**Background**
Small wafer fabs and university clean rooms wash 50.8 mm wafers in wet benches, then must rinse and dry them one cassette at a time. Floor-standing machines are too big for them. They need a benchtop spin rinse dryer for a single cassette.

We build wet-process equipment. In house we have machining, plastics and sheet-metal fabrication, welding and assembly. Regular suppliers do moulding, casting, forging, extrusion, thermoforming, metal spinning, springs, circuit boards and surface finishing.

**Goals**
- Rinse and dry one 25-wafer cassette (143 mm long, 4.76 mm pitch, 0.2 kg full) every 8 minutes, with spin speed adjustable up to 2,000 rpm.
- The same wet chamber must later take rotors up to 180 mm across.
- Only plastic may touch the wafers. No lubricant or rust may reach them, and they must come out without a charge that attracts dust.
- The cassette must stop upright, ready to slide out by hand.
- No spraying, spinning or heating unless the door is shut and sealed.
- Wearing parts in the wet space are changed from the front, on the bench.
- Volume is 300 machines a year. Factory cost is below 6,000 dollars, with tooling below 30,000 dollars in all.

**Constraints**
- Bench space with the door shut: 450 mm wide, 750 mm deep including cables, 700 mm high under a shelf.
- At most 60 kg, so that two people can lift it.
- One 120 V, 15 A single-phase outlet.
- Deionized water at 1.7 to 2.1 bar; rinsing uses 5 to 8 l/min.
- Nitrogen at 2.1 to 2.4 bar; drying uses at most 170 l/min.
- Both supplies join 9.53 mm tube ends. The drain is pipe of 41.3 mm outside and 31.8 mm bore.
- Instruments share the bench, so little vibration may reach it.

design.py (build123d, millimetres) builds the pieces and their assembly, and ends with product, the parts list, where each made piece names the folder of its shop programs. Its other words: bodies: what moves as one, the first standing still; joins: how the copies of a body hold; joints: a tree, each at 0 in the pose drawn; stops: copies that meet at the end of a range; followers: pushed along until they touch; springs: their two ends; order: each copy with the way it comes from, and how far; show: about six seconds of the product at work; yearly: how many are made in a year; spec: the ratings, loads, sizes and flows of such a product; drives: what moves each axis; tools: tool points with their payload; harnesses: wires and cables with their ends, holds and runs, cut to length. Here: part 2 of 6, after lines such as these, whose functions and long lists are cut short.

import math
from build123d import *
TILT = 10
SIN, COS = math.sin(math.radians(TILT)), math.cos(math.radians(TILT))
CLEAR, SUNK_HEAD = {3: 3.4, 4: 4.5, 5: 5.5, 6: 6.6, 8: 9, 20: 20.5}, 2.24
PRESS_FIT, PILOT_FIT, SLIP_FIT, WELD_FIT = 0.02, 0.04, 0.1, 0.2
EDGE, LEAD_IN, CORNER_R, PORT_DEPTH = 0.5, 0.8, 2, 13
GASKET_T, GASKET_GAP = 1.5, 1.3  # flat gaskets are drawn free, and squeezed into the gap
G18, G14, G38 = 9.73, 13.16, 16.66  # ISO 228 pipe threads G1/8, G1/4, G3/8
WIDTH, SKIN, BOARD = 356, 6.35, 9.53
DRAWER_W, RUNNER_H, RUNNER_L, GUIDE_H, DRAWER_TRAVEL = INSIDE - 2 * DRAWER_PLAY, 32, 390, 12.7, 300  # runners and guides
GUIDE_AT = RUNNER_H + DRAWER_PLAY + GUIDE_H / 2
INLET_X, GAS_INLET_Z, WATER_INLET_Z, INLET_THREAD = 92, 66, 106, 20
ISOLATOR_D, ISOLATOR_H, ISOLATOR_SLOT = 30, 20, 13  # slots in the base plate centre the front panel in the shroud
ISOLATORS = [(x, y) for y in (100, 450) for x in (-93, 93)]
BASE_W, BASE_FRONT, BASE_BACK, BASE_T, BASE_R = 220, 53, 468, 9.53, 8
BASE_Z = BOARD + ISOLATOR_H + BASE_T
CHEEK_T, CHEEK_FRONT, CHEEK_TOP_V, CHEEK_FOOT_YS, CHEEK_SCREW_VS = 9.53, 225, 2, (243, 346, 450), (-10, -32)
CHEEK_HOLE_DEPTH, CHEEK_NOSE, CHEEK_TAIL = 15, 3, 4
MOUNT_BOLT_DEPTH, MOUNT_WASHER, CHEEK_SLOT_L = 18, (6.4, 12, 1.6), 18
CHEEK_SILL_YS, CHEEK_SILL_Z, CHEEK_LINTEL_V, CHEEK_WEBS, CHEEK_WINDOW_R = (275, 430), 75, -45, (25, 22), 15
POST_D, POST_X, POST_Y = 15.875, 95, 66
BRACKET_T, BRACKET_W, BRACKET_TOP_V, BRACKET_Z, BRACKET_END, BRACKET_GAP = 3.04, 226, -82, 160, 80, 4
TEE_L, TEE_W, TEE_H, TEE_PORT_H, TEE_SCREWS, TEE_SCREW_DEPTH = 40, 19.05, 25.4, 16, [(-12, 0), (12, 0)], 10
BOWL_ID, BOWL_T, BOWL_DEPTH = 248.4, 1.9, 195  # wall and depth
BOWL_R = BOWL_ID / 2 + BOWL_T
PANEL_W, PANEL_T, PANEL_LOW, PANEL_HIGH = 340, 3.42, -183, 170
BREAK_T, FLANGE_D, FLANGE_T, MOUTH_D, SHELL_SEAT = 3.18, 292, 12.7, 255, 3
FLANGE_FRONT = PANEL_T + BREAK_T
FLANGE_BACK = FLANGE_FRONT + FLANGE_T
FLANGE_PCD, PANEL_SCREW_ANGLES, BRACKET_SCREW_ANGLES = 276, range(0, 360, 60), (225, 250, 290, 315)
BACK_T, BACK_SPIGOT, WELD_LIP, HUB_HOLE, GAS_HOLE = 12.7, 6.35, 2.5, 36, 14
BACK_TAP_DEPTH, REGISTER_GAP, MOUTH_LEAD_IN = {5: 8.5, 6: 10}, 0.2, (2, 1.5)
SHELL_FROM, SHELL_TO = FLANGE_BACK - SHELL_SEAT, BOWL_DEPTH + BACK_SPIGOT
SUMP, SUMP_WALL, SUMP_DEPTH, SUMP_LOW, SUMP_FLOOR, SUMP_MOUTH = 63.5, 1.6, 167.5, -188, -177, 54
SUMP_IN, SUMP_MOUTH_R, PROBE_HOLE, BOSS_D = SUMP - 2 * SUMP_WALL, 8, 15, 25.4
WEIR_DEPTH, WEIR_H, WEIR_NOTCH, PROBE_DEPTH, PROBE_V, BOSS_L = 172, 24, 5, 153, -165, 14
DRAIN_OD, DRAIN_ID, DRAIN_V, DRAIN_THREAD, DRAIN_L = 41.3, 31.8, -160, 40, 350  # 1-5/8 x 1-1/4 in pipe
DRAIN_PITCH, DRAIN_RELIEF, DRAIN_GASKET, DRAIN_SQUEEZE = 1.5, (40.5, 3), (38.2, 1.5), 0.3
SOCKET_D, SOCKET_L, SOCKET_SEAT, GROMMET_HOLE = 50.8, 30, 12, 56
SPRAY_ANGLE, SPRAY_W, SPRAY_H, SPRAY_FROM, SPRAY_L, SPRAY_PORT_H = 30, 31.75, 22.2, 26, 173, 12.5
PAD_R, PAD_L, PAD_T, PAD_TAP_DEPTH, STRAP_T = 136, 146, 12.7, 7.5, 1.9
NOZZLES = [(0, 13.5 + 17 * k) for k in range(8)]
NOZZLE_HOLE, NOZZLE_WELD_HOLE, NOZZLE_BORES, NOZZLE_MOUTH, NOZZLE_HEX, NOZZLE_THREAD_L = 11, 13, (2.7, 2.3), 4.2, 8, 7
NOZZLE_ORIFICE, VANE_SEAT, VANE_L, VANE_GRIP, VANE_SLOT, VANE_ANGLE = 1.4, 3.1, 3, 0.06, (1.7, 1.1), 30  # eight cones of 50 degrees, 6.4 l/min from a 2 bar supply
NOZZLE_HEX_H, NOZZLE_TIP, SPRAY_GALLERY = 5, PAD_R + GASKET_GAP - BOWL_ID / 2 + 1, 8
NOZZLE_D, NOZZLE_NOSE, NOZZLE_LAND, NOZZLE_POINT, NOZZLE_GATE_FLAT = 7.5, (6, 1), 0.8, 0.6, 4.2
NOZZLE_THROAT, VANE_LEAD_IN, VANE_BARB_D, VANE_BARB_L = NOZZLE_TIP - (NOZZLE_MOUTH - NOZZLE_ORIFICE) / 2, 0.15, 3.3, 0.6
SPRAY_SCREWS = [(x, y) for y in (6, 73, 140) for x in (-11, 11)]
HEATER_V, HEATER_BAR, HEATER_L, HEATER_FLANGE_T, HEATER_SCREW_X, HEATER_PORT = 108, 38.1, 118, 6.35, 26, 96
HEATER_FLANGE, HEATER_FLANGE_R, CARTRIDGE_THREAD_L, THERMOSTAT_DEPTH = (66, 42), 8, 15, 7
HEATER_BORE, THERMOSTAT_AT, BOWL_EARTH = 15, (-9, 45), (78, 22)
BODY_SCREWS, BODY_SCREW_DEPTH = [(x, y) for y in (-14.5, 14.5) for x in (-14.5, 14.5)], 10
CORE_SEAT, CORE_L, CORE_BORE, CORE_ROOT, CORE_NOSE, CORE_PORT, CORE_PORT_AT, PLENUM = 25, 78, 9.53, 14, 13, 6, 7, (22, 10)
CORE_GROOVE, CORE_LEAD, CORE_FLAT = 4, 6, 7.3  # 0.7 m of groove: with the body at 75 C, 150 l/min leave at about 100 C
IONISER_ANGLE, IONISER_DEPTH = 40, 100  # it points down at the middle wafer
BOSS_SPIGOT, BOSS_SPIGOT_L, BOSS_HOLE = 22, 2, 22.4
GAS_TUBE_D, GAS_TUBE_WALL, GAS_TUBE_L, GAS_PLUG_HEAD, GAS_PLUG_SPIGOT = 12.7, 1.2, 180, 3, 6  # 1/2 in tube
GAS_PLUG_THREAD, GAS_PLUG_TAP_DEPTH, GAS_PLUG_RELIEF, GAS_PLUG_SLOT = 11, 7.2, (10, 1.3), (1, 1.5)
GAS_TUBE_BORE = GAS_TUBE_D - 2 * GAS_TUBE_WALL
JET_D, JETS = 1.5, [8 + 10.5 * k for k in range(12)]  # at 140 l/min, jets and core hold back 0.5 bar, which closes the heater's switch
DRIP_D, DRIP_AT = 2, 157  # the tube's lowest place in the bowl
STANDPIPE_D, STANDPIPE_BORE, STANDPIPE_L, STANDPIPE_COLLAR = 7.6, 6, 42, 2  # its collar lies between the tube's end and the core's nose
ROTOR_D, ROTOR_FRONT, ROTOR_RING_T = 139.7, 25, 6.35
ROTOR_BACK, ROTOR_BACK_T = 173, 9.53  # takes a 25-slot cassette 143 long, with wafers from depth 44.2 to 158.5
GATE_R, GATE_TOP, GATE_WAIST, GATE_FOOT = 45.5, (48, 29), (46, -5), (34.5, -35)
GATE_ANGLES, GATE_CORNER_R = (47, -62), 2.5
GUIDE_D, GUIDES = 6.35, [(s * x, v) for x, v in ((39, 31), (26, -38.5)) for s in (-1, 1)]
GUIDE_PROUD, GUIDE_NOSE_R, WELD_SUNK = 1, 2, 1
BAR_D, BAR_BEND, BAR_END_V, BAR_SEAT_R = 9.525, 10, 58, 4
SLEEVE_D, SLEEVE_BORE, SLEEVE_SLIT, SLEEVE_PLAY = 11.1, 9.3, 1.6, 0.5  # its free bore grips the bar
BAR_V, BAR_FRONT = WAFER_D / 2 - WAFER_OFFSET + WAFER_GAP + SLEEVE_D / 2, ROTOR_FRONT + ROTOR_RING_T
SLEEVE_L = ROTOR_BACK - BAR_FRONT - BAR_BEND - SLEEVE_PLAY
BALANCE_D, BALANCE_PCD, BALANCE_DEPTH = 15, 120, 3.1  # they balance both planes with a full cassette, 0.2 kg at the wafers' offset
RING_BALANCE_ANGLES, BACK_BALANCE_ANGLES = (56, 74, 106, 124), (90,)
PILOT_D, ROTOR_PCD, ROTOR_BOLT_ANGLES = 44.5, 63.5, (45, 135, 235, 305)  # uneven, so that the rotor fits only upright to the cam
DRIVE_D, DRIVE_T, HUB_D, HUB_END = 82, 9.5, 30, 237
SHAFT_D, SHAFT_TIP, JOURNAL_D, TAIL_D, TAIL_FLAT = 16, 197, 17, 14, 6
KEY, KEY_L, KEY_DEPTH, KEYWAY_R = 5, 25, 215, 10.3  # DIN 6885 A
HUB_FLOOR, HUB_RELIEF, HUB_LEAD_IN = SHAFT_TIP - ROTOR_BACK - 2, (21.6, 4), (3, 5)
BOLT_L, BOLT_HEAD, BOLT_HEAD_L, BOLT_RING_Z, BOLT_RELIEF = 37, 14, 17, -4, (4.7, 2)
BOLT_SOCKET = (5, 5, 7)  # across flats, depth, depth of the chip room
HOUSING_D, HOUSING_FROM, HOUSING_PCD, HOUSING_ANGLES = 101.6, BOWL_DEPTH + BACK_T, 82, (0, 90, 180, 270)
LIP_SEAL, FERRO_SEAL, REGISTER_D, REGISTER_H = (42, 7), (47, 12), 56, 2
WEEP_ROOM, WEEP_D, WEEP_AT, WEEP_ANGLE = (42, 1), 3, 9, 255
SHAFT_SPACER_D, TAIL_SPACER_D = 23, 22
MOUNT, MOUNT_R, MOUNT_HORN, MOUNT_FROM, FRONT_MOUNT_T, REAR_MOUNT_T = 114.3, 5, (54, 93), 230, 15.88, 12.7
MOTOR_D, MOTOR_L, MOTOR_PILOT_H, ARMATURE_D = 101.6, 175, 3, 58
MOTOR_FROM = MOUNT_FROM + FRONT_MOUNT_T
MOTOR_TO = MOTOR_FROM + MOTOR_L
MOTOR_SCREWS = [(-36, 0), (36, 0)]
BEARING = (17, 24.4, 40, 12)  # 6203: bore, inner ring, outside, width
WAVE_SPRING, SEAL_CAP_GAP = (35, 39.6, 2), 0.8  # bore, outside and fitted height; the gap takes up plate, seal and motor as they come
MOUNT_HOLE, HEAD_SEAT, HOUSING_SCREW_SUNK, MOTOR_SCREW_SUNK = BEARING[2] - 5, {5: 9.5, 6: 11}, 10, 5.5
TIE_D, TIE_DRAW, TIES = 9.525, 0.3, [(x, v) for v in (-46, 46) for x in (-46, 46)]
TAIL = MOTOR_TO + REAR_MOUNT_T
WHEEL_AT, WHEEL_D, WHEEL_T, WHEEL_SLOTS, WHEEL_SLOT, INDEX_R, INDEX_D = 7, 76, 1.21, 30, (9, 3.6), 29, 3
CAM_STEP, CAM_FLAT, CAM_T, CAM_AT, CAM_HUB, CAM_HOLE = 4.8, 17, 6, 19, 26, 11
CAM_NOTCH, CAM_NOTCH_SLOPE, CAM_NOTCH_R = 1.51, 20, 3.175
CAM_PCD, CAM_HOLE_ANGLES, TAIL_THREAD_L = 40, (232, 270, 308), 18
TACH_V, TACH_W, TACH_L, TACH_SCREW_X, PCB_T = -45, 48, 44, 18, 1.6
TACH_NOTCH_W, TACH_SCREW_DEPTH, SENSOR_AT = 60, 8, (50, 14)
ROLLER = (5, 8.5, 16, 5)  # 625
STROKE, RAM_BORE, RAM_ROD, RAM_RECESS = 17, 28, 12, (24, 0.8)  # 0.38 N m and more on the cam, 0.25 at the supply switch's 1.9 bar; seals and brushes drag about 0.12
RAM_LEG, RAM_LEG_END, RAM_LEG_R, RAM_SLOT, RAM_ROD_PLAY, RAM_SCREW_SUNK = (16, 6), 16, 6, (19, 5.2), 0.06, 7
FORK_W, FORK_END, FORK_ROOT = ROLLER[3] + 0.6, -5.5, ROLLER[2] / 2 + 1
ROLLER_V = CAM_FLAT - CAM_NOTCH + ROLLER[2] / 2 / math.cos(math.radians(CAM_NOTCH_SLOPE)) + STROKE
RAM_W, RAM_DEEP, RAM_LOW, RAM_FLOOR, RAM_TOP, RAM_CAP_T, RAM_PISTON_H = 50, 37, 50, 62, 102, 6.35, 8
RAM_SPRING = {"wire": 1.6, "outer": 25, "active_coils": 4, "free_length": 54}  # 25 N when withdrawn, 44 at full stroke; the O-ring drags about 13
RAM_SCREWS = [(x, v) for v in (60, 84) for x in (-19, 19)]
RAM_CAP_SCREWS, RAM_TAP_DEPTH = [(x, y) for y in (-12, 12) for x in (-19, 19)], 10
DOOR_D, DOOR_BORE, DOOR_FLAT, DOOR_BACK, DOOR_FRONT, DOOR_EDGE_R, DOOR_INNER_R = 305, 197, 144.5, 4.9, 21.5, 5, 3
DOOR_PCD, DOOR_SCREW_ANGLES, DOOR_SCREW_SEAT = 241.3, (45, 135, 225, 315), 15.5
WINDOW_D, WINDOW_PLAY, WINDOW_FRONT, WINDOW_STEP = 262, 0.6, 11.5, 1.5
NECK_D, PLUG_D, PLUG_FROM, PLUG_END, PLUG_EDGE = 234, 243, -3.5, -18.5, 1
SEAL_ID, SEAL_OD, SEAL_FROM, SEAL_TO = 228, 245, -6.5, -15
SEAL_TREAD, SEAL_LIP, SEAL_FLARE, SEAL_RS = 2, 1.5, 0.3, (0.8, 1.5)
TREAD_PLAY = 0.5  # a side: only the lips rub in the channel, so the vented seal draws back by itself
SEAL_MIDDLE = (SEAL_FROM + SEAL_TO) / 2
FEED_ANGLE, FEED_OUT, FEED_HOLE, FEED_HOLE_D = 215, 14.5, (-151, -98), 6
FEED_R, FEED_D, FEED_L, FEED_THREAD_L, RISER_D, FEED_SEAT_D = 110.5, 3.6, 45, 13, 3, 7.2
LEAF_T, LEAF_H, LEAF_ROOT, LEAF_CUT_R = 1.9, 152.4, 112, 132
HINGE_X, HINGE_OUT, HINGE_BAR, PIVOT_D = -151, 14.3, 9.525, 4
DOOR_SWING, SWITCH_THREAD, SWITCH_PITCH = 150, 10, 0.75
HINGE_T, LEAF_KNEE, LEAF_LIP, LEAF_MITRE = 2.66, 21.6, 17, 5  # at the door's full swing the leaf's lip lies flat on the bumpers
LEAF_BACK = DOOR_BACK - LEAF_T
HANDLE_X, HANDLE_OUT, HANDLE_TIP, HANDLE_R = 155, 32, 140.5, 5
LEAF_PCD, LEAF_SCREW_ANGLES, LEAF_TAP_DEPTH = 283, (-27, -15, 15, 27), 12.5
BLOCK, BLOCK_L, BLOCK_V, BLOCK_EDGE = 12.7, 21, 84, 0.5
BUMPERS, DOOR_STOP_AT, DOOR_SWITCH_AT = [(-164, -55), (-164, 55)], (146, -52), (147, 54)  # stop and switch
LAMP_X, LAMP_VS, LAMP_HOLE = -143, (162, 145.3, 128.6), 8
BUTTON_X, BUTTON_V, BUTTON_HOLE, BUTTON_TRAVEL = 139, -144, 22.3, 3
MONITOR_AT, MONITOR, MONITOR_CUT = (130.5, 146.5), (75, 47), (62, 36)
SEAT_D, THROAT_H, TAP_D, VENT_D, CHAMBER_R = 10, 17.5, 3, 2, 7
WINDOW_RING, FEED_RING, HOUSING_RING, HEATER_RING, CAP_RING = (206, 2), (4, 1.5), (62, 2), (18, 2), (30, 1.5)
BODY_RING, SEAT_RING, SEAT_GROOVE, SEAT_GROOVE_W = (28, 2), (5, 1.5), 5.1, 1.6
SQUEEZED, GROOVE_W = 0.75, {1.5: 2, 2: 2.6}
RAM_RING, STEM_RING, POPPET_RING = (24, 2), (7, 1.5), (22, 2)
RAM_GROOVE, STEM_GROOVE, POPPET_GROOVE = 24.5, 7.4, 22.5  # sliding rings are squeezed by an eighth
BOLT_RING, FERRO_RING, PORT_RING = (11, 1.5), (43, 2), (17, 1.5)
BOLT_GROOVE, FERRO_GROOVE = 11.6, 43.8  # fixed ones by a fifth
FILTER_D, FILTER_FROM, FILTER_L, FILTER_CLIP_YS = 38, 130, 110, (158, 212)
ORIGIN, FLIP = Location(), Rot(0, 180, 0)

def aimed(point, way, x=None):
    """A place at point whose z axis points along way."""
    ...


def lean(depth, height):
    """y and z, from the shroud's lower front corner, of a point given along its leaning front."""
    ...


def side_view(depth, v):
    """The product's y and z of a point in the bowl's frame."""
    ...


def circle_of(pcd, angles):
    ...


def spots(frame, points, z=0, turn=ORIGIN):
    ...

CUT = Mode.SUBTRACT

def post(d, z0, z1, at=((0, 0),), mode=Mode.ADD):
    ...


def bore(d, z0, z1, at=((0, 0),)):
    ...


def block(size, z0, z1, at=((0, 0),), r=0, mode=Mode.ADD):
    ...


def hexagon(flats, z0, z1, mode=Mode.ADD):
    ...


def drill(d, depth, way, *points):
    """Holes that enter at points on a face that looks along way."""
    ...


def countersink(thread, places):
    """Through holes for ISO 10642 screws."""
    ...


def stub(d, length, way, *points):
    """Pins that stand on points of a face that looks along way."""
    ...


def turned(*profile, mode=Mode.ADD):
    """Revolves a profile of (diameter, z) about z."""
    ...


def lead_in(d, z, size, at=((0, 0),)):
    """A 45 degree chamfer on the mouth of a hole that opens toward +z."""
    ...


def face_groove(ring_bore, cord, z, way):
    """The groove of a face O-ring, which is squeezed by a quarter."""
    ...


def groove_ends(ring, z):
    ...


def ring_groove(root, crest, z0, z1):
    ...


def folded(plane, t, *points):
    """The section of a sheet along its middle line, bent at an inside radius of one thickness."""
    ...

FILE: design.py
def make_drawer_guide():
    """Keeps the drawer from tipping; the drawer's front stops on its end."""
    with BuildPart() as guide:
        block((RUNNER_L, GUIDE_H), 0, BOARD, [(BOARD + RUNNER_L / 2, GUIDE_AT)])
    return guide.part


# ---------------------------------------------------------------- floating frame


def make_base_plate():
    with BuildPart() as plate:
        block((BASE_W, BASE_BACK - BASE_FRONT), 0, BASE_T, [(0, (BASE_FRONT + BASE_BACK) / 2)], BASE_R)
        with BuildSketch(), Locations(*ISOLATORS):
            SlotOverall(ISOLATOR_SLOT, CLEAR[8])
        extrude(amount=BASE_T, mode=CUT)
        bore(CLEAR[8], 0, BASE_T, [(s * POST_X, POST_Y) for s in (-1, 1)])
        bore(CLEAR[6], 0, BASE_T, [(s * (MOUNT + CHEEK_T) / 2, y) for s in (-1, 1) for y in CHEEK_FOOT_YS])
        bore(4, 0, BASE_T, [(INLET_X, y) for y in FILTER_CLIP_YS])
    return plate.part


CHEEK_SCREWS, MOUNT_BOLTS = ([side_view(depth, v) for v in CHEEK_SCREW_VS] for depth in (MOUNT_FROM + FRONT_MOUNT_T / 2, MOTOR_TO + REAR_MOUNT_T / 2))


def cheek_slots():
    """The rear mount's bolts lie in open slots: slackened by a spanner from behind, they slide out with the motor."""
    with BuildSketch(mode=Mode.PRIVATE) as slots:
        with Locations(*MOUNT_BOLTS), Locations(lean(CHEEK_SLOT_L / 2, 0)):
            SlotCenterToCenter(CHEEK_SLOT_L, CLEAR[6], rotation=-TILT)
    return slots.sketch


def make_cheek():
    top = [side_view(depth, CHEEK_TOP_V) for depth in (TAIL + CHEEK_TAIL, MOUNT_FROM - CHEEK_NOSE)]
    lintel = [side_view(depth, CHEEK_LINTEL_V) for depth in (MOTOR_TO - CHEEK_WEBS[1], MOTOR_FROM + CHEEK_WEBS[0])]
    with BuildPart() as cheek:
        with BuildSketch() as outline:
            Polygon((CHEEK_FRONT, BASE_Z), (BASE_BACK, BASE_Z), *top, align=None)
            Polygon(*[(y, CHEEK_SILL_Z) for y in CHEEK_SILL_YS], *lintel, align=None, mode=CUT)
            fillet(outline.faces()[0].inner_wires()[0].vertices(), CHEEK_WINDOW_R)
            add(cheek_slots(), mode=CUT)
        extrude(amount=CHEEK_T)
        bore(CLEAR[6], 0, CHEEK_T, CHEEK_SCREWS)
        drill(6, CHEEK_HOLE_DEPTH, (0, -1, 0), *[(y, BASE_Z, CHEEK_T / 2) for y in CHEEK_FOOT_YS])
    return cheek.part


def tapped_rod(d, length, thread):
    with BuildPart() as rod:
        post(d, 0, length)
        chamfer(rod.edges().filter_by(GeomType.CIRCLE), EDGE)
        bore(thread, 0, 3 * thread)
        bore(thread, length - 3 * thread, length)
    return rod.part


def make_support_rod():
    return tapped_rod(POST_D, BRACKET_Z - BASE_Z, 8)


def make_motor_rod():
    """A tie rod: it is shorter than the motor, so that its screws clamp the motor between the mounts."""
    return tapped_rod(TIE_D, MOTOR_L - TIE_DRAW, 5)


def make_bowl_bracket():
    """Lies on the back of the bowl ring; its foot is level."""
    mid = BRACKET_T / 2
    knee = (BRACKET_Z + mid - side_view(FLANGE_BACK + mid, 0)[1]) / COS
    foot = BRACKET_END - side_view(FLANGE_BACK + mid, knee)[0]
    along = lambda run: (knee + run * SIN, mid + run * COS)
    with BuildPart() as bracket:
        extrude(folded(Plane.YZ, BRACKET_T, (BRACKET_TOP_V, mid), (knee, mid), along(foot)), BRACKET_W / 2, both=True)
        bore(2 * (BOWL_R + BRACKET_GAP), 0, BRACKET_T)
        bore(CLEAR[5], 0, BRACKET_T, circle_of(FLANGE_PCD, BRACKET_SCREW_ANGLES))
        for d, xs in ((CLEAR[8], (-POST_X, POST_X)), (CLEAR[4], [x for x, _ in TEE_SCREWS])):
            with Locations(*[aimed((x, *along(foot - BRACKET_END + POST_Y)), (0, COS, -SIN)) for x in xs]):
                Cylinder(d / 2, 2 * BRACKET_T, mode=CUT)
    return bracket.part


def mount_holes(thickness, tap_depth):
    """What both motor mounts have; z = 0 lies on the motor."""
    bore(CLEAR[5], 0, thickness, TIES)
    for s in (-1, 1):
        drill(6, tap_depth, (s, 0, 0), *[(s * MOUNT / 2, v, thickness / 2) for v in CHEEK_SCREW_VS])


def make_front_mount():
    """One bore centres both the seal housing and the motor."""
    with BuildPart() as mount:
        block((MOUNT, MOUNT), 0, FRONT_MOUNT_T, r=MOUNT_R)
        mount_holes(FRONT_MOUNT_T, CHEEK_HOLE_DEPTH)
        bore(REGISTER_D, 0, FRONT_MOUNT_T)
        bore(CLEAR[6], 0, FRONT_MOUNT_T, circle_of(HOUSING_PCD, HOUSING_ANGLES))
        bore(HEAD_SEAT[6], 0, HOUSING_SCREW_SUNK, circle_of(HOUSING_PCD, HOUSING_ANGLES))
    return mount.part


def make_seal_cap():
    """Lies in the front mount. The wave spring in its recess holds it on the ferrofluid seal, and preloads the motor's bearings."""
    room = FRONT_MOUNT_T - REGISTER_H - MOTOR_PILOT_H
    with BuildPart() as cap:
        post(REGISTER_D - SLIP_FIT, 0, room - SEAL_CAP_GAP)
        bore(MOUNT_HOLE, 0, room)
        bore(BEARING[2], room - WAVE_SPRING[2], room)
    return cap.part


def make_rear_mount():
    with BuildPart() as mount:
        with BuildSketch() as outline:
            Rectangle(MOUNT, MOUNT)
            Rectangle(*MOUNT_HORN, align=(Align.CENTER, Align.MIN))
            with Locations((0, TACH_V)):
                Rectangle(TACH_NOTCH_W, MOUNT, align=(Align.CENTER, Align.MAX), mode=CUT)
            fillet(outline.vertices(), MOUNT_R)
        extrude(amount=REAR_MOUNT_T)
        mount_holes(REAR_MOUNT_T, MOUNT_BOLT_DEPTH)
        bore(MOUNT_HOLE, 0, REAR_MOUNT_T)
        bore(REGISTER_D, 0, MOTOR_PILOT_H)
        bore(CLEAR[5], 0, REAR_MOUNT_T, MOTOR_SCREWS)
        bore(HEAD_SEAT[5], REAR_MOUNT_T - MOTOR_SCREW_SUNK, REAR_MOUNT_T, MOTOR_SCREWS)
        bore(5, 0, REAR_MOUNT_T, RAM_SCREWS)
        bore(3, 0, REAR_MOUNT_T, [SENSOR_AT])
        drill(3, TACH_SCREW_DEPTH, (0, -1, 0), *[(s * TACH_SCREW_X, TACH_V, REAR_MOUNT_T / 2) for s in (-1, 1)])
    return mount.part


# ---------------------------------------------------------------- bowl; z is the depth, y is up


def make_bowl_shell():
    with BuildPart() as shell:
        post(2 * BOWL_R, SHELL_FROM, SHELL_TO)
        bore(BOWL_ID, SHELL_FROM, SHELL_TO)
        for d, angle, depths in ((NOZZLE_WELD_HOLE, SPRAY_ANGLE, [SPRAY_FROM + y for _, y in NOZZLES]), (BOSS_HOLE, -IONISER_ANGLE, [IONISER_DEPTH])):
            x, y = circle_of(2 * BOWL_R, [90 + angle])[0]
            drill(d, 5, (x, y, 0), *[(x, y, depth) for depth in depths])
        with BuildSketch(Plane.XZ):
            with Locations((0, BOWL_DEPTH - SUMP_MOUTH / 2)):
                RectangleRounded(SUMP_MOUTH, SUMP_MOUTH, SUMP_MOUTH_R)
        extrude(amount=BOWL_R, mode=CUT)
    return shell.part


def make_bowl_ring():
    """The door seal bears in its bore; a lip as thin as the shell takes the weld."""
    seat, lip, (taper, taper_l) = 2 * BOWL_R + WELD_FIT, 2 * (BOWL_R + BOWL_T), MOUTH_LEAD_IN
    with BuildPart() as ring:
        turned((BOWL_ID + taper, 0), (MOUTH_D, 0), (MOUTH_D, FLANGE_FRONT), (FLANGE_D, FLANGE_FRONT), (FLANGE_D, FLANGE_BACK), (lip, FLANGE_BACK),
               (lip, FLANGE_BACK + WELD_LIP), (seat, FLANGE_BACK + WELD_LIP), (seat, SHELL_FROM), (BOWL_ID, SHELL_FROM), (BOWL_ID, taper_l))
        bore(4, FLANGE_FRONT, FLANGE_BACK, circle_of(FLANGE_PCD, PANEL_SCREW_ANGLES))
        bore(5, FLANGE_FRONT, FLANGE_BACK, circle_of(FLANGE_PCD, BRACKET_SCREW_ANGLES))
    return ring.part


def make_heat_break_ring():
    with BuildPart() as ring:
        post(FLANGE_D, 0, BREAK_T)
        bore(MOUTH_D + 2 * EDGE, 0, BREAK_T)
        bore(5, 0, BREAK_T, circle_of(FLANGE_PCD, PANEL_SCREW_ANGLES))
    return ring.part


def make_bowl_back():
    """The bowl seal is pressed in from the wetted side, so it is changed through the door; a hook gets behind it in the hub's hole."""
    with BuildPart() as back:
        post(BOWL_ID - WELD_FIT, 0, BACK_SPIGOT)
        post(2 * BOWL_R, BACK_SPIGOT, BACK_SPIGOT + WELD_LIP)
        post(2 * (BOWL_R - WELD_LIP), BACK_SPIGOT, BACK_T)
        bore(HUB_HOLE, 0, BACK_T)
        turned((0, 0), (LIP_SEAL[0] + LEAD_IN, 0), (LIP_SEAL[0], 2 * EDGE), LIP_SEAL, (0, LIP_SEAL[1]), mode=CUT)
        bore(REGISTER_D, BACK_T - REGISTER_H - REGISTER_GAP, BACK_T)
        bore(6, BACK_T - BACK_TAP_DEPTH[6], BACK_T, circle_of(HOUSING_PCD, HOUSING_ANGLES))
        bore(GAS_HOLE, 0, BACK_T, [(0, HEATER_V)])
        bore(5, BACK_T - BACK_TAP_DEPTH[5], BACK_T, [(s * HEATER_SCREW_X, HEATER_V) for s in (-1, 1)])
    return back.part


def make_spray_pad():
    with BuildPart() as pad:
        block((SPRAY_W, PAD_L), -PAD_T, 0, [(0, PAD_L / 2)])
        drill(2 * BOWL_R, PAD_L, (0, -1, 0), (0, 0, -PAD_R))
        bore(NOZZLE_HOLE, -PAD_T, 0, NOZZLES)
        bore(4, -PAD_TAP_DEPTH, 0, SPRAY_SCREWS)
    return pad.part


def make_drain_box():
    with BuildPart() as box:
        block((SUMP, SUMP), SUMP_LOW, -BOWL_R + 6, r=2 * SUMP_WALL)
        block((SUMP_IN, SUMP_IN), SUMP_LOW, 0, r=SUMP_WALL, mode=CUT)
        drill(2 * BOWL_R, SUMP, (0, 1, 0), (0, SUMP / 2, 0))
        drill(DRAIN_ID, SUMP_WALL, (0, 1, 0), (0, SUMP / 2, DRAIN_V))
        drill(PROBE_HOLE, SUMP_WALL, (1, 0, 0), (SUMP / 2, PROBE_DEPTH - SUMP_DEPTH, PROBE_V))
    return box.part


def make_drain_floor():
    with BuildPart() as floor:
        block((SUMP_IN - SLIP_FIT, SUMP_IN - SLIP_FIT), 0, BOWL_T, r=SUMP_WALL)
    return floor.part


def make_weir():
    """Keeps the probe under water while rinsing; the notch empties the pool afterwards."""
    with BuildPart() as weir:
        block((SUMP_IN - SLIP_FIT, WEIR_H), 0, BOWL_T, [(0, WEIR_H / 2)])
        bore(WEIR_NOTCH, 0, BOWL_T)
    return weir.part


def make_drain_socket():
    with BuildPart() as socket:
        post(SOCKET_D, 0, SOCKET_L)
        bore(DRAIN_ID, 0, SOCKET_L)
        bore(DRAIN_THREAD, SOCKET_SEAT, SOCKET_L)
        bore(DRAIN_RELIEF[0], SOCKET_SEAT, SOCKET_SEAT + DRAIN_RELIEF[1])
    return socket.part


def make_drain_gasket():
    """The pipe's end presses it onto the socket's seat."""
    return sleeve(DRAIN_ID, *DRAIN_GASKET)


def make_drain_pipe():
    thread_l = SOCKET_L - SOCKET_SEAT + 3
    with BuildPart() as pipe:
        turned((DRAIN_ID, 0), (DRAIN_THREAD - 2, 0), (DRAIN_THREAD, 1), (DRAIN_THREAD, thread_l), (DRAIN_OD, thread_l), (DRAIN_OD, DRAIN_L), (DRAIN_ID, DRAIN_L))
    return pipe.part


def make_probe_boss():
    with BuildPart() as boss:
        post(BOSS_D, 0, BOSS_L)
        bore(G38, 0, BOSS_L)
    return boss.part


def make_ioniser_boss():
    """Its spigot ends flush with the shell's bore."""
    with BuildPart() as boss:
        post(BOSS_SPIGOT, 0, BOSS_SPIGOT_L)
        post(BOSS_D, BOSS_SPIGOT_L, BOSS_L)
        bore(G38, 0, BOSS_L)
    return boss.part


def make_spray_gasket():
    with BuildPart() as gasket:
        block((SPRAY_W, PAD_L), 0, GASKET_T, [(0, PAD_L / 2)])
        bore(NOZZLE_HOLE, 0, GASKET_T, NOZZLES)
        bore(CLEAR[4], 0, GASKET_T, SPRAY_SCREWS)
    return gasket.part


def make_spray_manifold():
    with BuildPart() as manifold:
        block((SPRAY_W, SPRAY_L), 0, SPRAY_H, [(0, SPRAY_L / 2)])
        drill(G14, PORT_DEPTH, (0, 1, 0), (0, SPRAY_L, SPRAY_PORT_H))
        drill(SPRAY_GALLERY, SPRAY_L - SPRAY_GALLERY, (0, 1, 0), (0, SPRAY_L, SPRAY_PORT_H))
        bore(6, 0, SPRAY_PORT_H, NOZZLES)
        bore(CLEAR[4], 0, SPRAY_H, SPRAY_SCREWS)
    return manifold.part


def make_manifold_strap():
    with BuildPart() as strap:
        block((SPRAY_W, PAD_L), 0, STRAP_T, [(0, PAD_L / 2)], CORNER_R)
        bore(CLEAR[4], 0, STRAP_T, SPRAY_SCREWS)
    return strap.part


def make_nozzle():
    """The vane's seat, a tapering swirl chamber, the orifice, and a mouth of 90 degrees."""
    (wide, narrow), (nose, nose_l) = NOZZLE_BORES, NOZZLE_NOSE
    end, seat, land = -NOZZLE_THREAD_L, VANE_L - NOZZLE_THREAD_L, NOZZLE_THROAT - NOZZLE_LAND
    with BuildPart() as nozzle:
        turned(*shank(6, NOZZLE_THREAD_L), (6, 0), (NOZZLE_D, 0), (NOZZLE_D, NOZZLE_TIP - nose_l), (nose, NOZZLE_TIP), (0, NOZZLE_TIP))
        hexagon(NOZZLE_HEX, 0, NOZZLE_HEX_H)
        split(bisect_by=Plane.YZ.offset(NOZZLE_GATE_FLAT), keep=Keep.BOTTOM)  # the gate is trimmed off this flat
        turned((0, end), (VANE_SEAT + 2 * VANE_LEAD_IN, end), (VANE_SEAT, end + 2 * VANE_LEAD_IN), (VANE_SEAT, seat), (wide, seat), (narrow, land - NOZZLE_POINT),
               (NOZZLE_ORIFICE, land), (NOZZLE_ORIFICE, NOZZLE_THROAT), (NOZZLE_MOUTH, NOZZLE_TIP), (0, NOZZLE_TIP), mode=CUT)
    return nozzle.part


def make_swirl_vane():
    """Two slanting slots spin the water, so that it leaves the orifice as a cone. A barb keeps it on its seat."""
    d, end, (wide, deep) = VANE_SEAT + VANE_GRIP, VANE_L / 2, VANE_SLOT
    with BuildPart() as vane:
        turned((0, -end), (d, -end), (d, 0), (VANE_BARB_D, VANE_BARB_L), (d, VANE_BARB_L), (d, end), (0, end))
        for side in (Plane.XZ, Plane.XZ.rotated((0, 0, 180))):
            with BuildSketch(side.offset(d / 2 - deep)):
                Rectangle(wide, 2 * VANE_L, rotation=VANE_ANGLE)
            extrude(amount=d / 2, mode=CUT)
    return vane.part

def make_heater_flange():
    """The gas tube's welds fill the chamfers of its hole, and are dressed flush."""
    hole, top = GAS_TUBE_D + SLIP_FIT, HEATER_FLANGE_T
    with BuildPart() as flange:
        block(HEATER_FLANGE, 0, HEATER_FLANGE_T, r=HEATER_FLANGE_R)
        turned((0, 0), (hole + 2 * LEAD_IN, 0), (hole, LEAD_IN), (hole, top - LEAD_IN), (hole + 2 * LEAD_IN, top), (0, top), mode=CUT)
        bore(CLEAR[5], 0, HEATER_FLANGE_T, [(s * HEATER_SCREW_X, 0) for s in (-1, 1)])
        countersink(4, spots(ORIGIN, BODY_SCREWS, 0, FLIP))
        face_groove(*HEATER_RING, 0, 1)
        face_groove(*BODY_RING, HEATER_FLANGE_T, -1)
    return flange.part


def make_heater_body():
    """Gas enters at the side, and runs forward round the core into the gas tube. It unscrews from the flange, and the core slides out for cleaning."""
    with BuildPart() as body:
        block((HEATER_BAR, HEATER_BAR), 0, HEATER_L)
        bore(HEATER_BORE, 0, HEATER_L)
        bore(PLENUM[0], 0, CORE_L + PLENUM[1])
        turned((0, 0), (CORE_SEAT + 2 * LEAD_IN, 0), (CORE_SEAT, LEAD_IN), (CORE_SEAT, CORE_L), (0, CORE_L), mode=CUT)
        bore(4, 0, BODY_SCREW_DEPTH, BODY_SCREWS)
        bore(G38, HEATER_L - CARTRIDGE_THREAD_L, HEATER_L)
        drill(G14, HEATER_BAR / 2, (-1, 0, 0), (-HEATER_BAR / 2, 0, HEATER_PORT))
        drill(4, THERMOSTAT_DEPTH, (0, 1, 0), (THERMOSTAT_AT[0], HEATER_BAR / 2, THERMOSTAT_AT[1]))
    return body.part


def core_blank():
    outside = CORE_SEAT - SLIP_FIT
    with BuildPart() as blank:
        turned((CORE_BORE, STANDPIPE_COLLAR), (CORE_ROOT, STANDPIPE_COLLAR), (CORE_ROOT, CORE_NOSE), (outside, CORE_NOSE), (outside, CORE_L),
               (CORE_BORE + 2 * EDGE, CORE_L), (CORE_BORE, CORE_L - EDGE))
    return blank.part


def make_heater_core():
    """A sleeve on the cartridge. The gas winds along its helical groove, and leaves by the cross hole in its nose."""
    root = CORE_ROOT / 2 + SLIP_FIT
    with BuildPart() as turn:
        with BuildLine():
            Helix(CORE_LEAD, CORE_LEAD, root)
        with BuildSketch(Plane.XZ):
            with Locations((root, 0)):
                Rectangle(CORE_SEAT / 2 + EDGE - root, CORE_GROOVE, align=Align.MIN)
        sweep(is_frenet=True)
    with BuildPart() as core:
        add(core_blank())
        for z in range(0, CORE_L, CORE_LEAD):
            with Locations((0, 0, z)):
                add(turn.part, mode=CUT)
        with Locations([(0, CORE_FLAT, z) for z in (CORE_NOSE, CORE_L)]):  # flats blunt the two ends of the fin
            Box(CORE_SEAT, CORE_SEAT, CORE_GROOVE, align=(Align.CENTER, Align.MIN, Align.CENTER), mode=CUT)
        drill(CORE_PORT, CORE_ROOT, (0, 1, 0), (0, CORE_ROOT / 2, CORE_PORT_AT))
    return core.part


def make_gas_tube():
    """Runs above the rotor, and blows the hot gas down between the wafers. Spray that gets in runs out by the drip hole."""
    with BuildPart() as tube:
        post(GAS_TUBE_D, 0, GAS_TUBE_L)
        bore(GAS_TUBE_BORE, 0, GAS_TUBE_L)
        bore(GAS_PLUG_THREAD, 0, GAS_PLUG_TAP_DEPTH)
        drill(JET_D, GAS_TUBE_D / 2, (0, -1, 0), *[(0, -GAS_TUBE_D / 2, z) for z in JETS])
        drill(DRIP_D, GAS_TUBE_D / 2, (0, -1, 0), (0, -GAS_TUBE_D / 2, DRIP_AT))
    return tube.part


def make_gas_tube_plug():
    """It is screwed in after the tube has been polished right through."""
    (neck, relief), (wide, deep) = GAS_PLUG_RELIEF, GAS_PLUG_SLOT
    with BuildPart() as plug:
        post(GAS_TUBE_D, -GAS_PLUG_HEAD, 0)
        post(GAS_PLUG_THREAD, 0, GAS_PLUG_SPIGOT)
        ends = plug.edges().filter_by(GeomType.CIRCLE).sort_by(Axis.Z)
        chamfer([ends[0], ends[-1]], EDGE)
        ring_groove(neck, GAS_PLUG_THREAD, 0, relief)
        block((GAS_TUBE_D, wide), -GAS_PLUG_HEAD, deep - GAS_PLUG_HEAD, mode=CUT)
    return plug.part


def make_standpipe():
    """Fills the gas tube behind the drip hole. Its mouth stands uphill of the hole and clear of the tube's floor, so no water runs into the heater."""
    dam = DRIP_AT + DRIP_D / 2 - GAS_TUBE_L
    with BuildPart() as pipe:
        post(GAS_TUBE_D - 2 * EDGE, 0, STANDPIPE_COLLAR)
        post(GAS_TUBE_BORE - SLIP_FIT, dam, 0)
        post(STANDPIPE_D, -STANDPIPE_L, dam)
        bore(STANDPIPE_BORE, -STANDPIPE_L, STANDPIPE_COLLAR)
        lead_in(STANDPIPE_BORE, STANDPIPE_COLLAR, LEAD_IN)
    return pipe.part


def make_front_panel():
    with BuildPart() as panel:
        block((PANEL_W, PANEL_HIGH - PANEL_LOW), -PANEL_T, 0, [(0, (PANEL_HIGH + PANEL_LOW) / 2)], CORNER_R)
        bore(MOUTH_D + 2 * WELD_FIT, -PANEL_T, 0)
        bore(LAMP_HOLE, -PANEL_T, 0, [(LAMP_X, v) for v in LAMP_VS])
        bore(BUTTON_HOLE, -PANEL_T, 0, [(s * BUTTON_X, BUTTON_V) for s in (-1, 1)])
        block(MONITOR_CUT, -PANEL_T, 0, [MONITOR_AT], mode=CUT)
        bore(CLEAR[5], -PANEL_T, 0, [(HINGE_X, s * BLOCK_V) for s in (-1, 1)])
        bore(FEED_HOLE_D, -PANEL_T, 0, [FEED_HOLE])
        bore(SWITCH_THREAD, -PANEL_T, 0, [DOOR_SWITCH_AT])
        countersink(4, circle_of(FLANGE_PCD, PANEL_SCREW_ANGLES))
    return panel.part


# ---------------------------------------------------------------- rotor and drive


def make_rotor_ring():
    """The cassette passes through its gate; the guide rods lie in notches at the gate's corners, and the retaining bar in a seat in its rear face."""
    crown, keel = circle_of(2 * GATE_R, GATE_ANGLES)
    with BuildPart() as seat:
        stub(BAR_D, BAR_END_V + BAR_SEAT_R, (0, 1, 0), (0, 0, ROTOR_RING_T))
        fillet(seat.edges().sort_by(Axis.Y)[-1], BAR_SEAT_R)
    with BuildPart() as ring:
        with BuildSketch():
            Circle(ROTOR_D / 2)
            with BuildLine():
                RadiusArc((0, GATE_R), crown, GATE_R)
                Line(crown, GATE_TOP)
                ThreePointArc(GATE_TOP, GATE_WAIST, GATE_FOOT)
                Line(GATE_FOOT, keel)
                RadiusArc(keel, (0, -GATE_R), GATE_R)
                mirror(about=Plane.YZ)
            make_face(mode=CUT)
            fillet([v for v in vertices() if any(math.dist((abs(v.X), v.Y), c) < 0.1 for c in (GATE_TOP, GATE_FOOT))], GATE_CORNER_R)
        extrude(amount=ROTOR_RING_T)
        bore(GUIDE_D, 0, ROTOR_RING_T, GUIDES)
        add(seat.part, mode=CUT)
        bore(BALANCE_D, ROTOR_RING_T - BALANCE_DEPTH, ROTOR_RING_T, circle_of(BALANCE_PCD, RING_BALANCE_ANGLES))
    return ring.part


def weld_hole(rod_d):
    """The next stock drill over a rod."""
    return math.ceil(10 * rod_d) / 10


def make_rotor_back():
    with BuildPart() as back:
        post(ROTOR_D, 0, ROTOR_BACK_T)
        bore(PILOT_D, 0, ROTOR_BACK_T)
        bore(weld_hole(GUIDE_D), 0, ROTOR_BACK_T, GUIDES)
        bore(weld_hole(BAR_D), 0, ROTOR_BACK_T, [(0, BAR_V)])
        countersink(6, spots(ORIGIN, circle_of(ROTOR_PCD, ROTOR_BOLT_ANGLES), 0, FLIP))
        bore(BALANCE_D, 0, ROTOR_BACK_T, circle_of(BALANCE_PCD, BACK_BALANCE_ANGLES))
    return back.part


def make_guide_rod():
    with BuildPart() as rod:
        post(GUIDE_D, -GUIDE_PROUD, ROTOR_BACK + ROTOR_BACK_T - ROTOR_FRONT - WELD_SUNK)
        fillet(rod.edges().sort_by(Axis.Z)[0], GUIDE_NOSE_R)
    return rod.part


def make_retaining_bar():
    """Keeps the wafers in their slots while they are upside down."""
    length = ROTOR_BACK + ROTOR_BACK_T - WELD_SUNK - BAR_FRONT
    with BuildPart() as bar:
        with BuildLine(Plane.YZ):
            FilletPolyline((0, length), (0, 0), (BAR_END_V - BAR_V, 0), radius=BAR_BEND)
        with BuildSketch(Plane.XY.offset(length)):
            Circle(BAR_D / 2)
        sweep()
    return bar.part


def make_bar_sleeve():
    """A slit tube that springs over the polished bar, so that the wafers never meet steel. The bar's bend and the rotor's back locate its ends."""
    with BuildPart() as tube:
        post(SLEEVE_D, 0, SLEEVE_L)
        bore(SLEEVE_BORE, 0, SLEEVE_L)
        block((SLEEVE_SLIT, SLEEVE_D), 0, SLEEVE_L, [(0, SLEEVE_D / 2)], mode=CUT)
    return tube.part


def make_drive_plate(stock=0):
    """The hub is hard for the lip seal, whose lip its long taper opens, and magnetic for the ferrofluid seal. The keyway runs out into a relief at the bore's floor."""
    seat, end, (taper, taper_l) = ROTOR_BACK_T, HUB_END - ROTOR_BACK, HUB_LEAD_IN
    pilot, hub, shaft = PILOT_D - PILOT_FIT + stock, HUB_D + stock, SHAFT_D - stock  # these three are ground
    with BuildPart() as plate:
        turned((0, 0), (pilot - stock - 2 * EDGE, 0), (pilot, EDGE + stock / 2), (pilot, seat), (DRIVE_D, seat), (DRIVE_D, seat + DRIVE_T), (hub, seat + DRIVE_T),
               (hub, end - taper_l * (1 + stock / taper)), (HUB_D - taper, end), (SHAFT_D + 2 * EDGE, end), (shaft, end - EDGE), (shaft, HUB_FLOOR), (0, HUB_FLOOR))
        block((KEY, KEY), HUB_FLOOR, end, [(0, KEYWAY_R - KEY / 2)], mode=CUT)
        bore(HUB_RELIEF[0], HUB_FLOOR, HUB_FLOOR + HUB_RELIEF[1])
        bore(6, seat, seat + DRIVE_T, circle_of(ROTOR_PCD, ROTOR_BOLT_ANGLES))
        bore(CLEAR[6], 0, HUB_FLOOR)
        turned((0, 0), (BOLT_HEAD + 2 * EDGE, 0), (BOLT_HEAD, 2 * EDGE), (BOLT_HEAD, BOLT_HEAD_L), (0, BOLT_HEAD_L), mode=CUT)
    return plate.part


BOLT_GROOVE_ZS = groove_ends(BOLT_RING, BOLT_RING_Z)


def make_drive_screw():
    """Draws the drive plate onto the shaft; the O-ring in its head keeps water out of the hub."""
    head, (neck, relief), (flats, deep, drilled) = BOLT_HEAD - SLIP_FIT, BOLT_RELIEF, BOLT_SOCKET
    with BuildPart() as screw:
        turned(*shank(6, BOLT_L), (6, -BOLT_HEAD_L - relief), (neck, -BOLT_HEAD_L - relief), (neck, -BOLT_HEAD_L), (head, -BOLT_HEAD_L),
               (head, -EDGE), (head - 2 * EDGE, 0), (0, 0))
        ring_groove(BOLT_GROOVE, head, *BOLT_GROOVE_ZS)
        hexagon(flats, -deep, 0, CUT)
        bore(flats + SLIP_FIT, -drilled, 0)
    return screw.part


WEEP_WAY = (*circle_of(2, [WEEP_ANGLE])[0], 0)


def make_seal_housing():
    """Joins bowl and front mount on registers, and holds the ferrofluid seal. What passes the bowl seal leaves by the weep hole in front of it."""
    length, (room, room_from) = MOUNT_FROM - HOUSING_FROM, WEEP_ROOM
    end, spigot, ferro = length + REGISTER_H, REGISTER_D - PILOT_FIT, FERRO_SEAL[0] + PILOT_FIT
    step = end - FERRO_SEAL[1]
    with BuildPart() as housing:
        turned((HUB_HOLE, -REGISTER_H), (spigot - 2 * EDGE, -REGISTER_H), (spigot, EDGE - REGISTER_H), (spigot, 0), (HOUSING_D, 0), (HOUSING_D, length),
               (spigot, length), (spigot, end - EDGE), (spigot - 2 * EDGE, end), (ferro + LEAD_IN, end), (ferro, end - 2 * EDGE), (ferro, step),
               (room + LEAD_IN, step), (room, step - 2 * EDGE), (room, room_from), (HUB_HOLE, room_from))
        bore(CLEAR[6], 0, length, circle_of(HOUSING_PCD, HOUSING_ANGLES))
        face_groove(*HOUSING_RING, 0, 1)
        drill(WEEP_D, HOUSING_D / 2, WEEP_WAY, (*circle_of(HOUSING_D, [WEEP_ANGLE])[0], WEEP_AT))
    return housing.part


def sleeve(inside, outside, length):
    with BuildPart() as ring:
        post(outside, 0, length)
        bore(inside, 0, length)
    return ring.part


def coil(spring, fitted):
    return sleeve(spring["outer"] - 2 * spring["wire"], spring["outer"], fitted)


def make_shaft_spacer():
    return sleeve(SHAFT_D + SLIP_FIT, SHAFT_SPACER_D, MOTOR_FROM - MOTOR_PILOT_H - HUB_END)


def make_tail_spacer():
    return sleeve(TAIL_D + SLIP_FIT, TAIL_SPACER_D, REAR_MOUNT_T - MOTOR_PILOT_H + WHEEL_AT)


def make_tachometer_wheel():
    with BuildPart() as wheel:
        with BuildSketch():
            Circle(WHEEL_D / 2)
            Circle(TAIL_D / 2 + SLIP_FIT, mode=CUT)
            with Locations((0, -TAIL_FLAT - SLIP_FIT)):
                Rectangle(TAIL_D, 2, align=(Align.CENTER, Align.MAX))
            with PolarLocations(WHEEL_D / 2, WHEEL_SLOTS, start_angle=180 / WHEEL_SLOTS):
                Rectangle(*WHEEL_SLOT, mode=CUT)
        extrude(amount=WHEEL_T)
        bore(INDEX_D, 0, WHEEL_T, [(INDEX_R, 0)])
    return wheel.part


def cam_blank():
    """A heart with one flat; the roller has the same lever all along its spiral flanks."""
    top = CAM_AT + CAM_T / 2 - WHEEL_AT - WHEEL_T
    with BuildPart() as cam:
        with BuildSketch(Plane.XY.offset(top - CAM_T)):
            with BuildLine():
                centres = circle_of(2 * CAM_STEP, (-30, -90, -150))
                flank = [CenterArc(centre, CAM_FLAT + CAM_STEP * (k + 0.5), 90 - 60 * k, -60) for k, centre in enumerate(centres)]
                Polyline(flank[0] @ 0, (-CAM_STEP, CAM_FLAT), flank[-1] @ 1)
            make_face()
            split(bisect_by=Plane.YZ)
            mirror(about=Plane.YZ)
        extrude(amount=CAM_T)
        post(CAM_HUB, 0, top - CAM_T)
        bore(TAIL_D, 0, top)
        bore(CAM_HOLE, 0, top, circle_of(CAM_PCD, CAM_HOLE_ANGLES))
        drill(4, CAM_HUB / 2, (0, -1, 0), (0, -CAM_HUB / 2, (top - CAM_T) / 2))
    return cam.part


def make_cam():
    """The roller comes to rest on both flanks of a V in the flat, which sets the rotor upright."""
    rise = CAM_FLAT * math.tan(math.radians(CAM_NOTCH_SLOPE))
    with BuildPart() as cam:
        add(cam_blank())
        with BuildSketch() as notch, Locations((0, CAM_FLAT - CAM_NOTCH)):
            Polygon((0, 0), (CAM_FLAT, rise), (-CAM_FLAT, rise), align=None)
            fillet(notch.vertices().sort_by(Axis.Y)[0], CAM_NOTCH_R)
        extrude(amount=CAM_AT, mode=CUT)
    return cam.part


def make_positioner_body():
    """Its leg has a slot for the roller's pin, which keeps the piston from turning."""
    back = RAM_DEEP - CAM_AT
    with BuildPart() as body:
        block((RAM_W, RAM_DEEP), RAM_LOW, RAM_TOP, [(0, back - RAM_DEEP / 2)])
        block(RAM_LEG, RAM_LEG_END, RAM_LOW, [(0, back - RAM_LEG[1] / 2)])
        fillet(body.edges().filter_by(Axis.Y).group_by(Axis.Z)[1].sort_by(SortBy.LENGTH)[:2], RAM_LEG_R)
        bore(RAM_BORE, RAM_FLOOR, RAM_TOP)
        bore(RAM_ROD, RAM_LOW, RAM_FLOOR)
        lead_in(RAM_BORE, RAM_TOP, LEAD_IN)
        bore(4, RAM_TOP - RAM_TAP_DEPTH, RAM_TOP, RAM_CAP_SCREWS)
        drill(CLEAR[5], RAM_DEEP, (0, 1, 0), *[(x, back, v) for x, v in RAM_SCREWS])
        drill(HEAD_SEAT[5], RAM_SCREW_SUNK, (0, 1, 0), *[(x, back, v) for x, v in RAM_SCREWS])
        drill(VENT_D, back, (0, 1, 0), (0, back, RAM_FLOOR + 2 * VENT_D))
        with BuildSketch(Plane.XZ.offset(-back)):
            with Locations((0, ROLLER_V - STROKE / 2)):
                SlotCenterToCenter(*RAM_SLOT, rotation=90)
        extrude(amount=RAM_LEG[1], mode=CUT)
    return body.part


def make_positioner_cap():
    with BuildPart() as cap:
        block((RAM_W, 2 * (RAM_DEEP - CAM_AT)), 0, RAM_CAP_T)
        bore(5, 0, RAM_CAP_T)
        bore(RAM_RECESS[0], 0, RAM_RECESS[1])
        bore(CLEAR[4], 0, RAM_CAP_T, RAM_CAP_SCREWS)
        face_groove(*CAP_RING, 0, 1)
    return cap.part


RAM_RING_V = RAM_TOP - RAM_PISTON_H / 2
RAM_GROOVE_ZS = groove_ends(RAM_RING, RAM_RING_V - ROLLER_V)


def make_positioner_piston():
    top, rod, head = RAM_TOP - ROLLER_V, RAM_ROD - RAM_ROD_PLAY, RAM_BORE - SLIP_FIT
    under = top - RAM_PISTON_H
    with BuildPart() as piston:
        turned((0, FORK_END), (rod - 2 * EDGE, FORK_END), (rod, FORK_END + EDGE), (rod, under), (head, under), (head, top - EDGE), (head - 2 * EDGE, top), (0, top))
        ring_groove(RAM_GROOVE, head, *RAM_GROOVE_ZS)
        block((RAM_ROD, FORK_W), FORK_END, FORK_ROOT, mode=CUT)
        drill(ROLLER[0] - PRESS_FIT, RAM_ROD, (0, 1, 0), (0, RAM_ROD / 2, 0))
    return piston.part


def make_positioner_spring():
    return coil(RAM_SPRING, RAM_TOP - RAM_PISTON_H - RAM_FLOOR)


# ---------------------------------------------------------------- door; z stands out from the panel

FEED_WAY = (*circle_of(2, [FEED_ANGLE])[0], 0)
LEAF_SCREWS = circle_of(LEAF_PCD, [a + 180 for a in LEAF_SCREW_ANGLES])
HANDLE_SCREWS = circle_of(LEAF_PCD, LEAF_SCREW_ANGLES)
FEED_PORT, RISER = (*circle_of(DOOR_D, [FEED_ANGLE])[0], FEED_OUT), circle_of(2 * FEED_R, [FEED_ANGLE])


def make_door_ring():
    """Gas for the seal enters at the rim, and leaves through the window."""
    with BuildPart() as ring:
        with BuildSketch(Plane.XY.offset(DOOR_BACK)):
            Circle(DOOR_D / 2)
            split(bisect_by=Plane.YZ.offset(-DOOR_FLAT))
            Circle(DOOR_BORE / 2, mode=CUT)
        extrude(amount=DOOR_FRONT - DOOR_BACK)
        fillet(ring.faces().sort_by(Axis.Z)[-1].outer_wire().edges(), DOOR_EDGE_R)
        fillet(ring.faces().sort_by(Axis.Z)[-1].inner_wires()[0].edges(), DOOR_INNER_R)
        bore(WINDOW_D + WINDOW_PLAY, DOOR_BACK, WINDOW_FRONT)
        block((DOOR_D - 2 * LEAF_ROOT + 2, DOOR_D), DOOR_BACK, LEAF_BACK + HINGE_T, [(-DOOR_D / 2, 0)], mode=CUT)  # rebate for the hinge leaf
        face_groove(*WINDOW_RING, WINDOW_FRONT, 1)
        bore(CLEAR[5], DOOR_BACK, DOOR_FRONT, circle_of(DOOR_PCD, DOOR_SCREW_ANGLES))
        bore(HEAD_SEAT[5], DOOR_SCREW_SEAT, DOOR_FRONT, circle_of(DOOR_PCD, DOOR_SCREW_ANGLES))
        bore(4, DOOR_BACK, DOOR_BACK + LEAF_TAP_DEPTH, LEAF_SCREWS + HANDLE_SCREWS)
        drill(5, FEED_THREAD_L, FEED_WAY, FEED_PORT)
        drill(FEED_D, FEED_L, FEED_WAY, FEED_PORT)
        bore(RISER_D, WINDOW_FRONT, FEED_OUT, RISER)
    return ring.part


def make_window():
    """A flanged plug with a channel for the inflatable seal, which is fed through the channel's floor."""
    with BuildPart() as window:
        turned((0, WINDOW_FRONT), (WINDOW_D, WINDOW_FRONT), (WINDOW_D, WINDOW_STEP), (NECK_D, WINDOW_STEP), (NECK_D, PLUG_FROM), (PLUG_D, PLUG_FROM),
               (PLUG_D, PLUG_END + PLUG_EDGE), (PLUG_D - 2 * PLUG_EDGE, PLUG_END), (0, PLUG_END))
        ring_groove(SEAL_ID, PLUG_D, SEAL_FROM, SEAL_TO)
        bore(5, WINDOW_STEP, WINDOW_FRONT, circle_of(DOOR_PCD, DOOR_SCREW_ANGLES))
        bore(FEED_SEAT_D, WINDOW_FRONT - SQUEEZED * FEED_RING[1], WINDOW_FRONT, RISER)
        bore(RISER_D, SEAL_MIDDLE - VENT_D, WINDOW_FRONT, RISER)
        drill(VENT_D, SEAL_ID / 2 - FEED_R, FEED_WAY, (*circle_of(SEAL_ID, [FEED_ANGLE])[0], SEAL_MIDDLE))
    return window.part


def make_door_seal():
    """Drawn vented. Gas spreads its two lips against the channel's walls, and swells its tread out to the bowl's mouth."""
    root, crest, half = SEAL_ID / 2, SEAL_OD / 2, (SEAL_FROM - SEAL_TO) / 2
    side = [(crest, half - TREAD_PLAY), (root, half + SEAL_FLARE), (root, half + SEAL_FLARE - SEAL_LIP), (crest - SEAL_TREAD, half - TREAD_PLAY - SEAL_LIP)]
    with BuildPart() as seal:
        with BuildSketch(Plane.XZ) as section:
            Polygon(*[(r, SEAL_MIDDLE + z) for r, z in side], *[(r, SEAL_MIDDLE - z) for r, z in reversed(side)], align=None)
            fillet(section.vertices().group_by(Axis.X)[1], SEAL_RS[0])
            fillet(section.vertices().group_by(Axis.X)[-1], SEAL_RS[1])
        revolve(axis=Axis.Z)
    return seal.part


def make_hinge_leaf():
    mid, web = LEAF_BACK + HINGE_T / 2, HINGE_X - (HINGE_BAR + HINGE_T) / 2
    run, rise = circle_of(2 * LEAF_LIP, [180 - DOOR_SWING])[0]
    tip = web + run, LEAF_KNEE + rise
    with BuildPart() as leaf:
        extrude(folded(Plane.XZ, HINGE_T, (-LEAF_ROOT, mid), (web, mid), (web, LEAF_KNEE), tip), LEAF_H / 2, both=True)
        bore(2 * LEAF_CUT_R, 0, LEAF_BACK + HINGE_T)
        bore(CLEAR[4], 0, LEAF_BACK + HINGE_T, LEAF_SCREWS)
        with BuildSketch(Plane((tip[0], 0, tip[1]), x_dir=(run, 0, rise), z_dir=(-rise, 0, run))):
            for s in (-1, 1):
                Polygon((0, s * LEAF_H / 2), (3 - LEAF_LIP, s * LEAF_H / 2), (0, s * (LEAF_H / 2 - LEAF_MITRE)), align=None)
        extrude(amount=HINGE_T, both=True, mode=CUT)
    return leaf.part


def make_handle():
    mid = DOOR_BACK - LEAF_T / 2
    with BuildPart() as handle:
        extrude(folded(Plane.XZ, LEAF_T, (LEAF_ROOT, mid), (HANDLE_X, mid), (HANDLE_X, HANDLE_OUT), (HANDLE_TIP, HANDLE_OUT)), LEAF_H / 2, both=True)
        fillet(handle.edges().filter_by(Axis.Z).filter_by_position(Axis.X, HANDLE_TIP - 0.1, HANDLE_TIP + 0.1), HANDLE_R)
        bore(2 * LEAF_CUT_R, 0, DOOR_BACK)
        bore(CLEAR[4], 0, DOOR_BACK, HANDLE_SCREWS)
    return handle.part
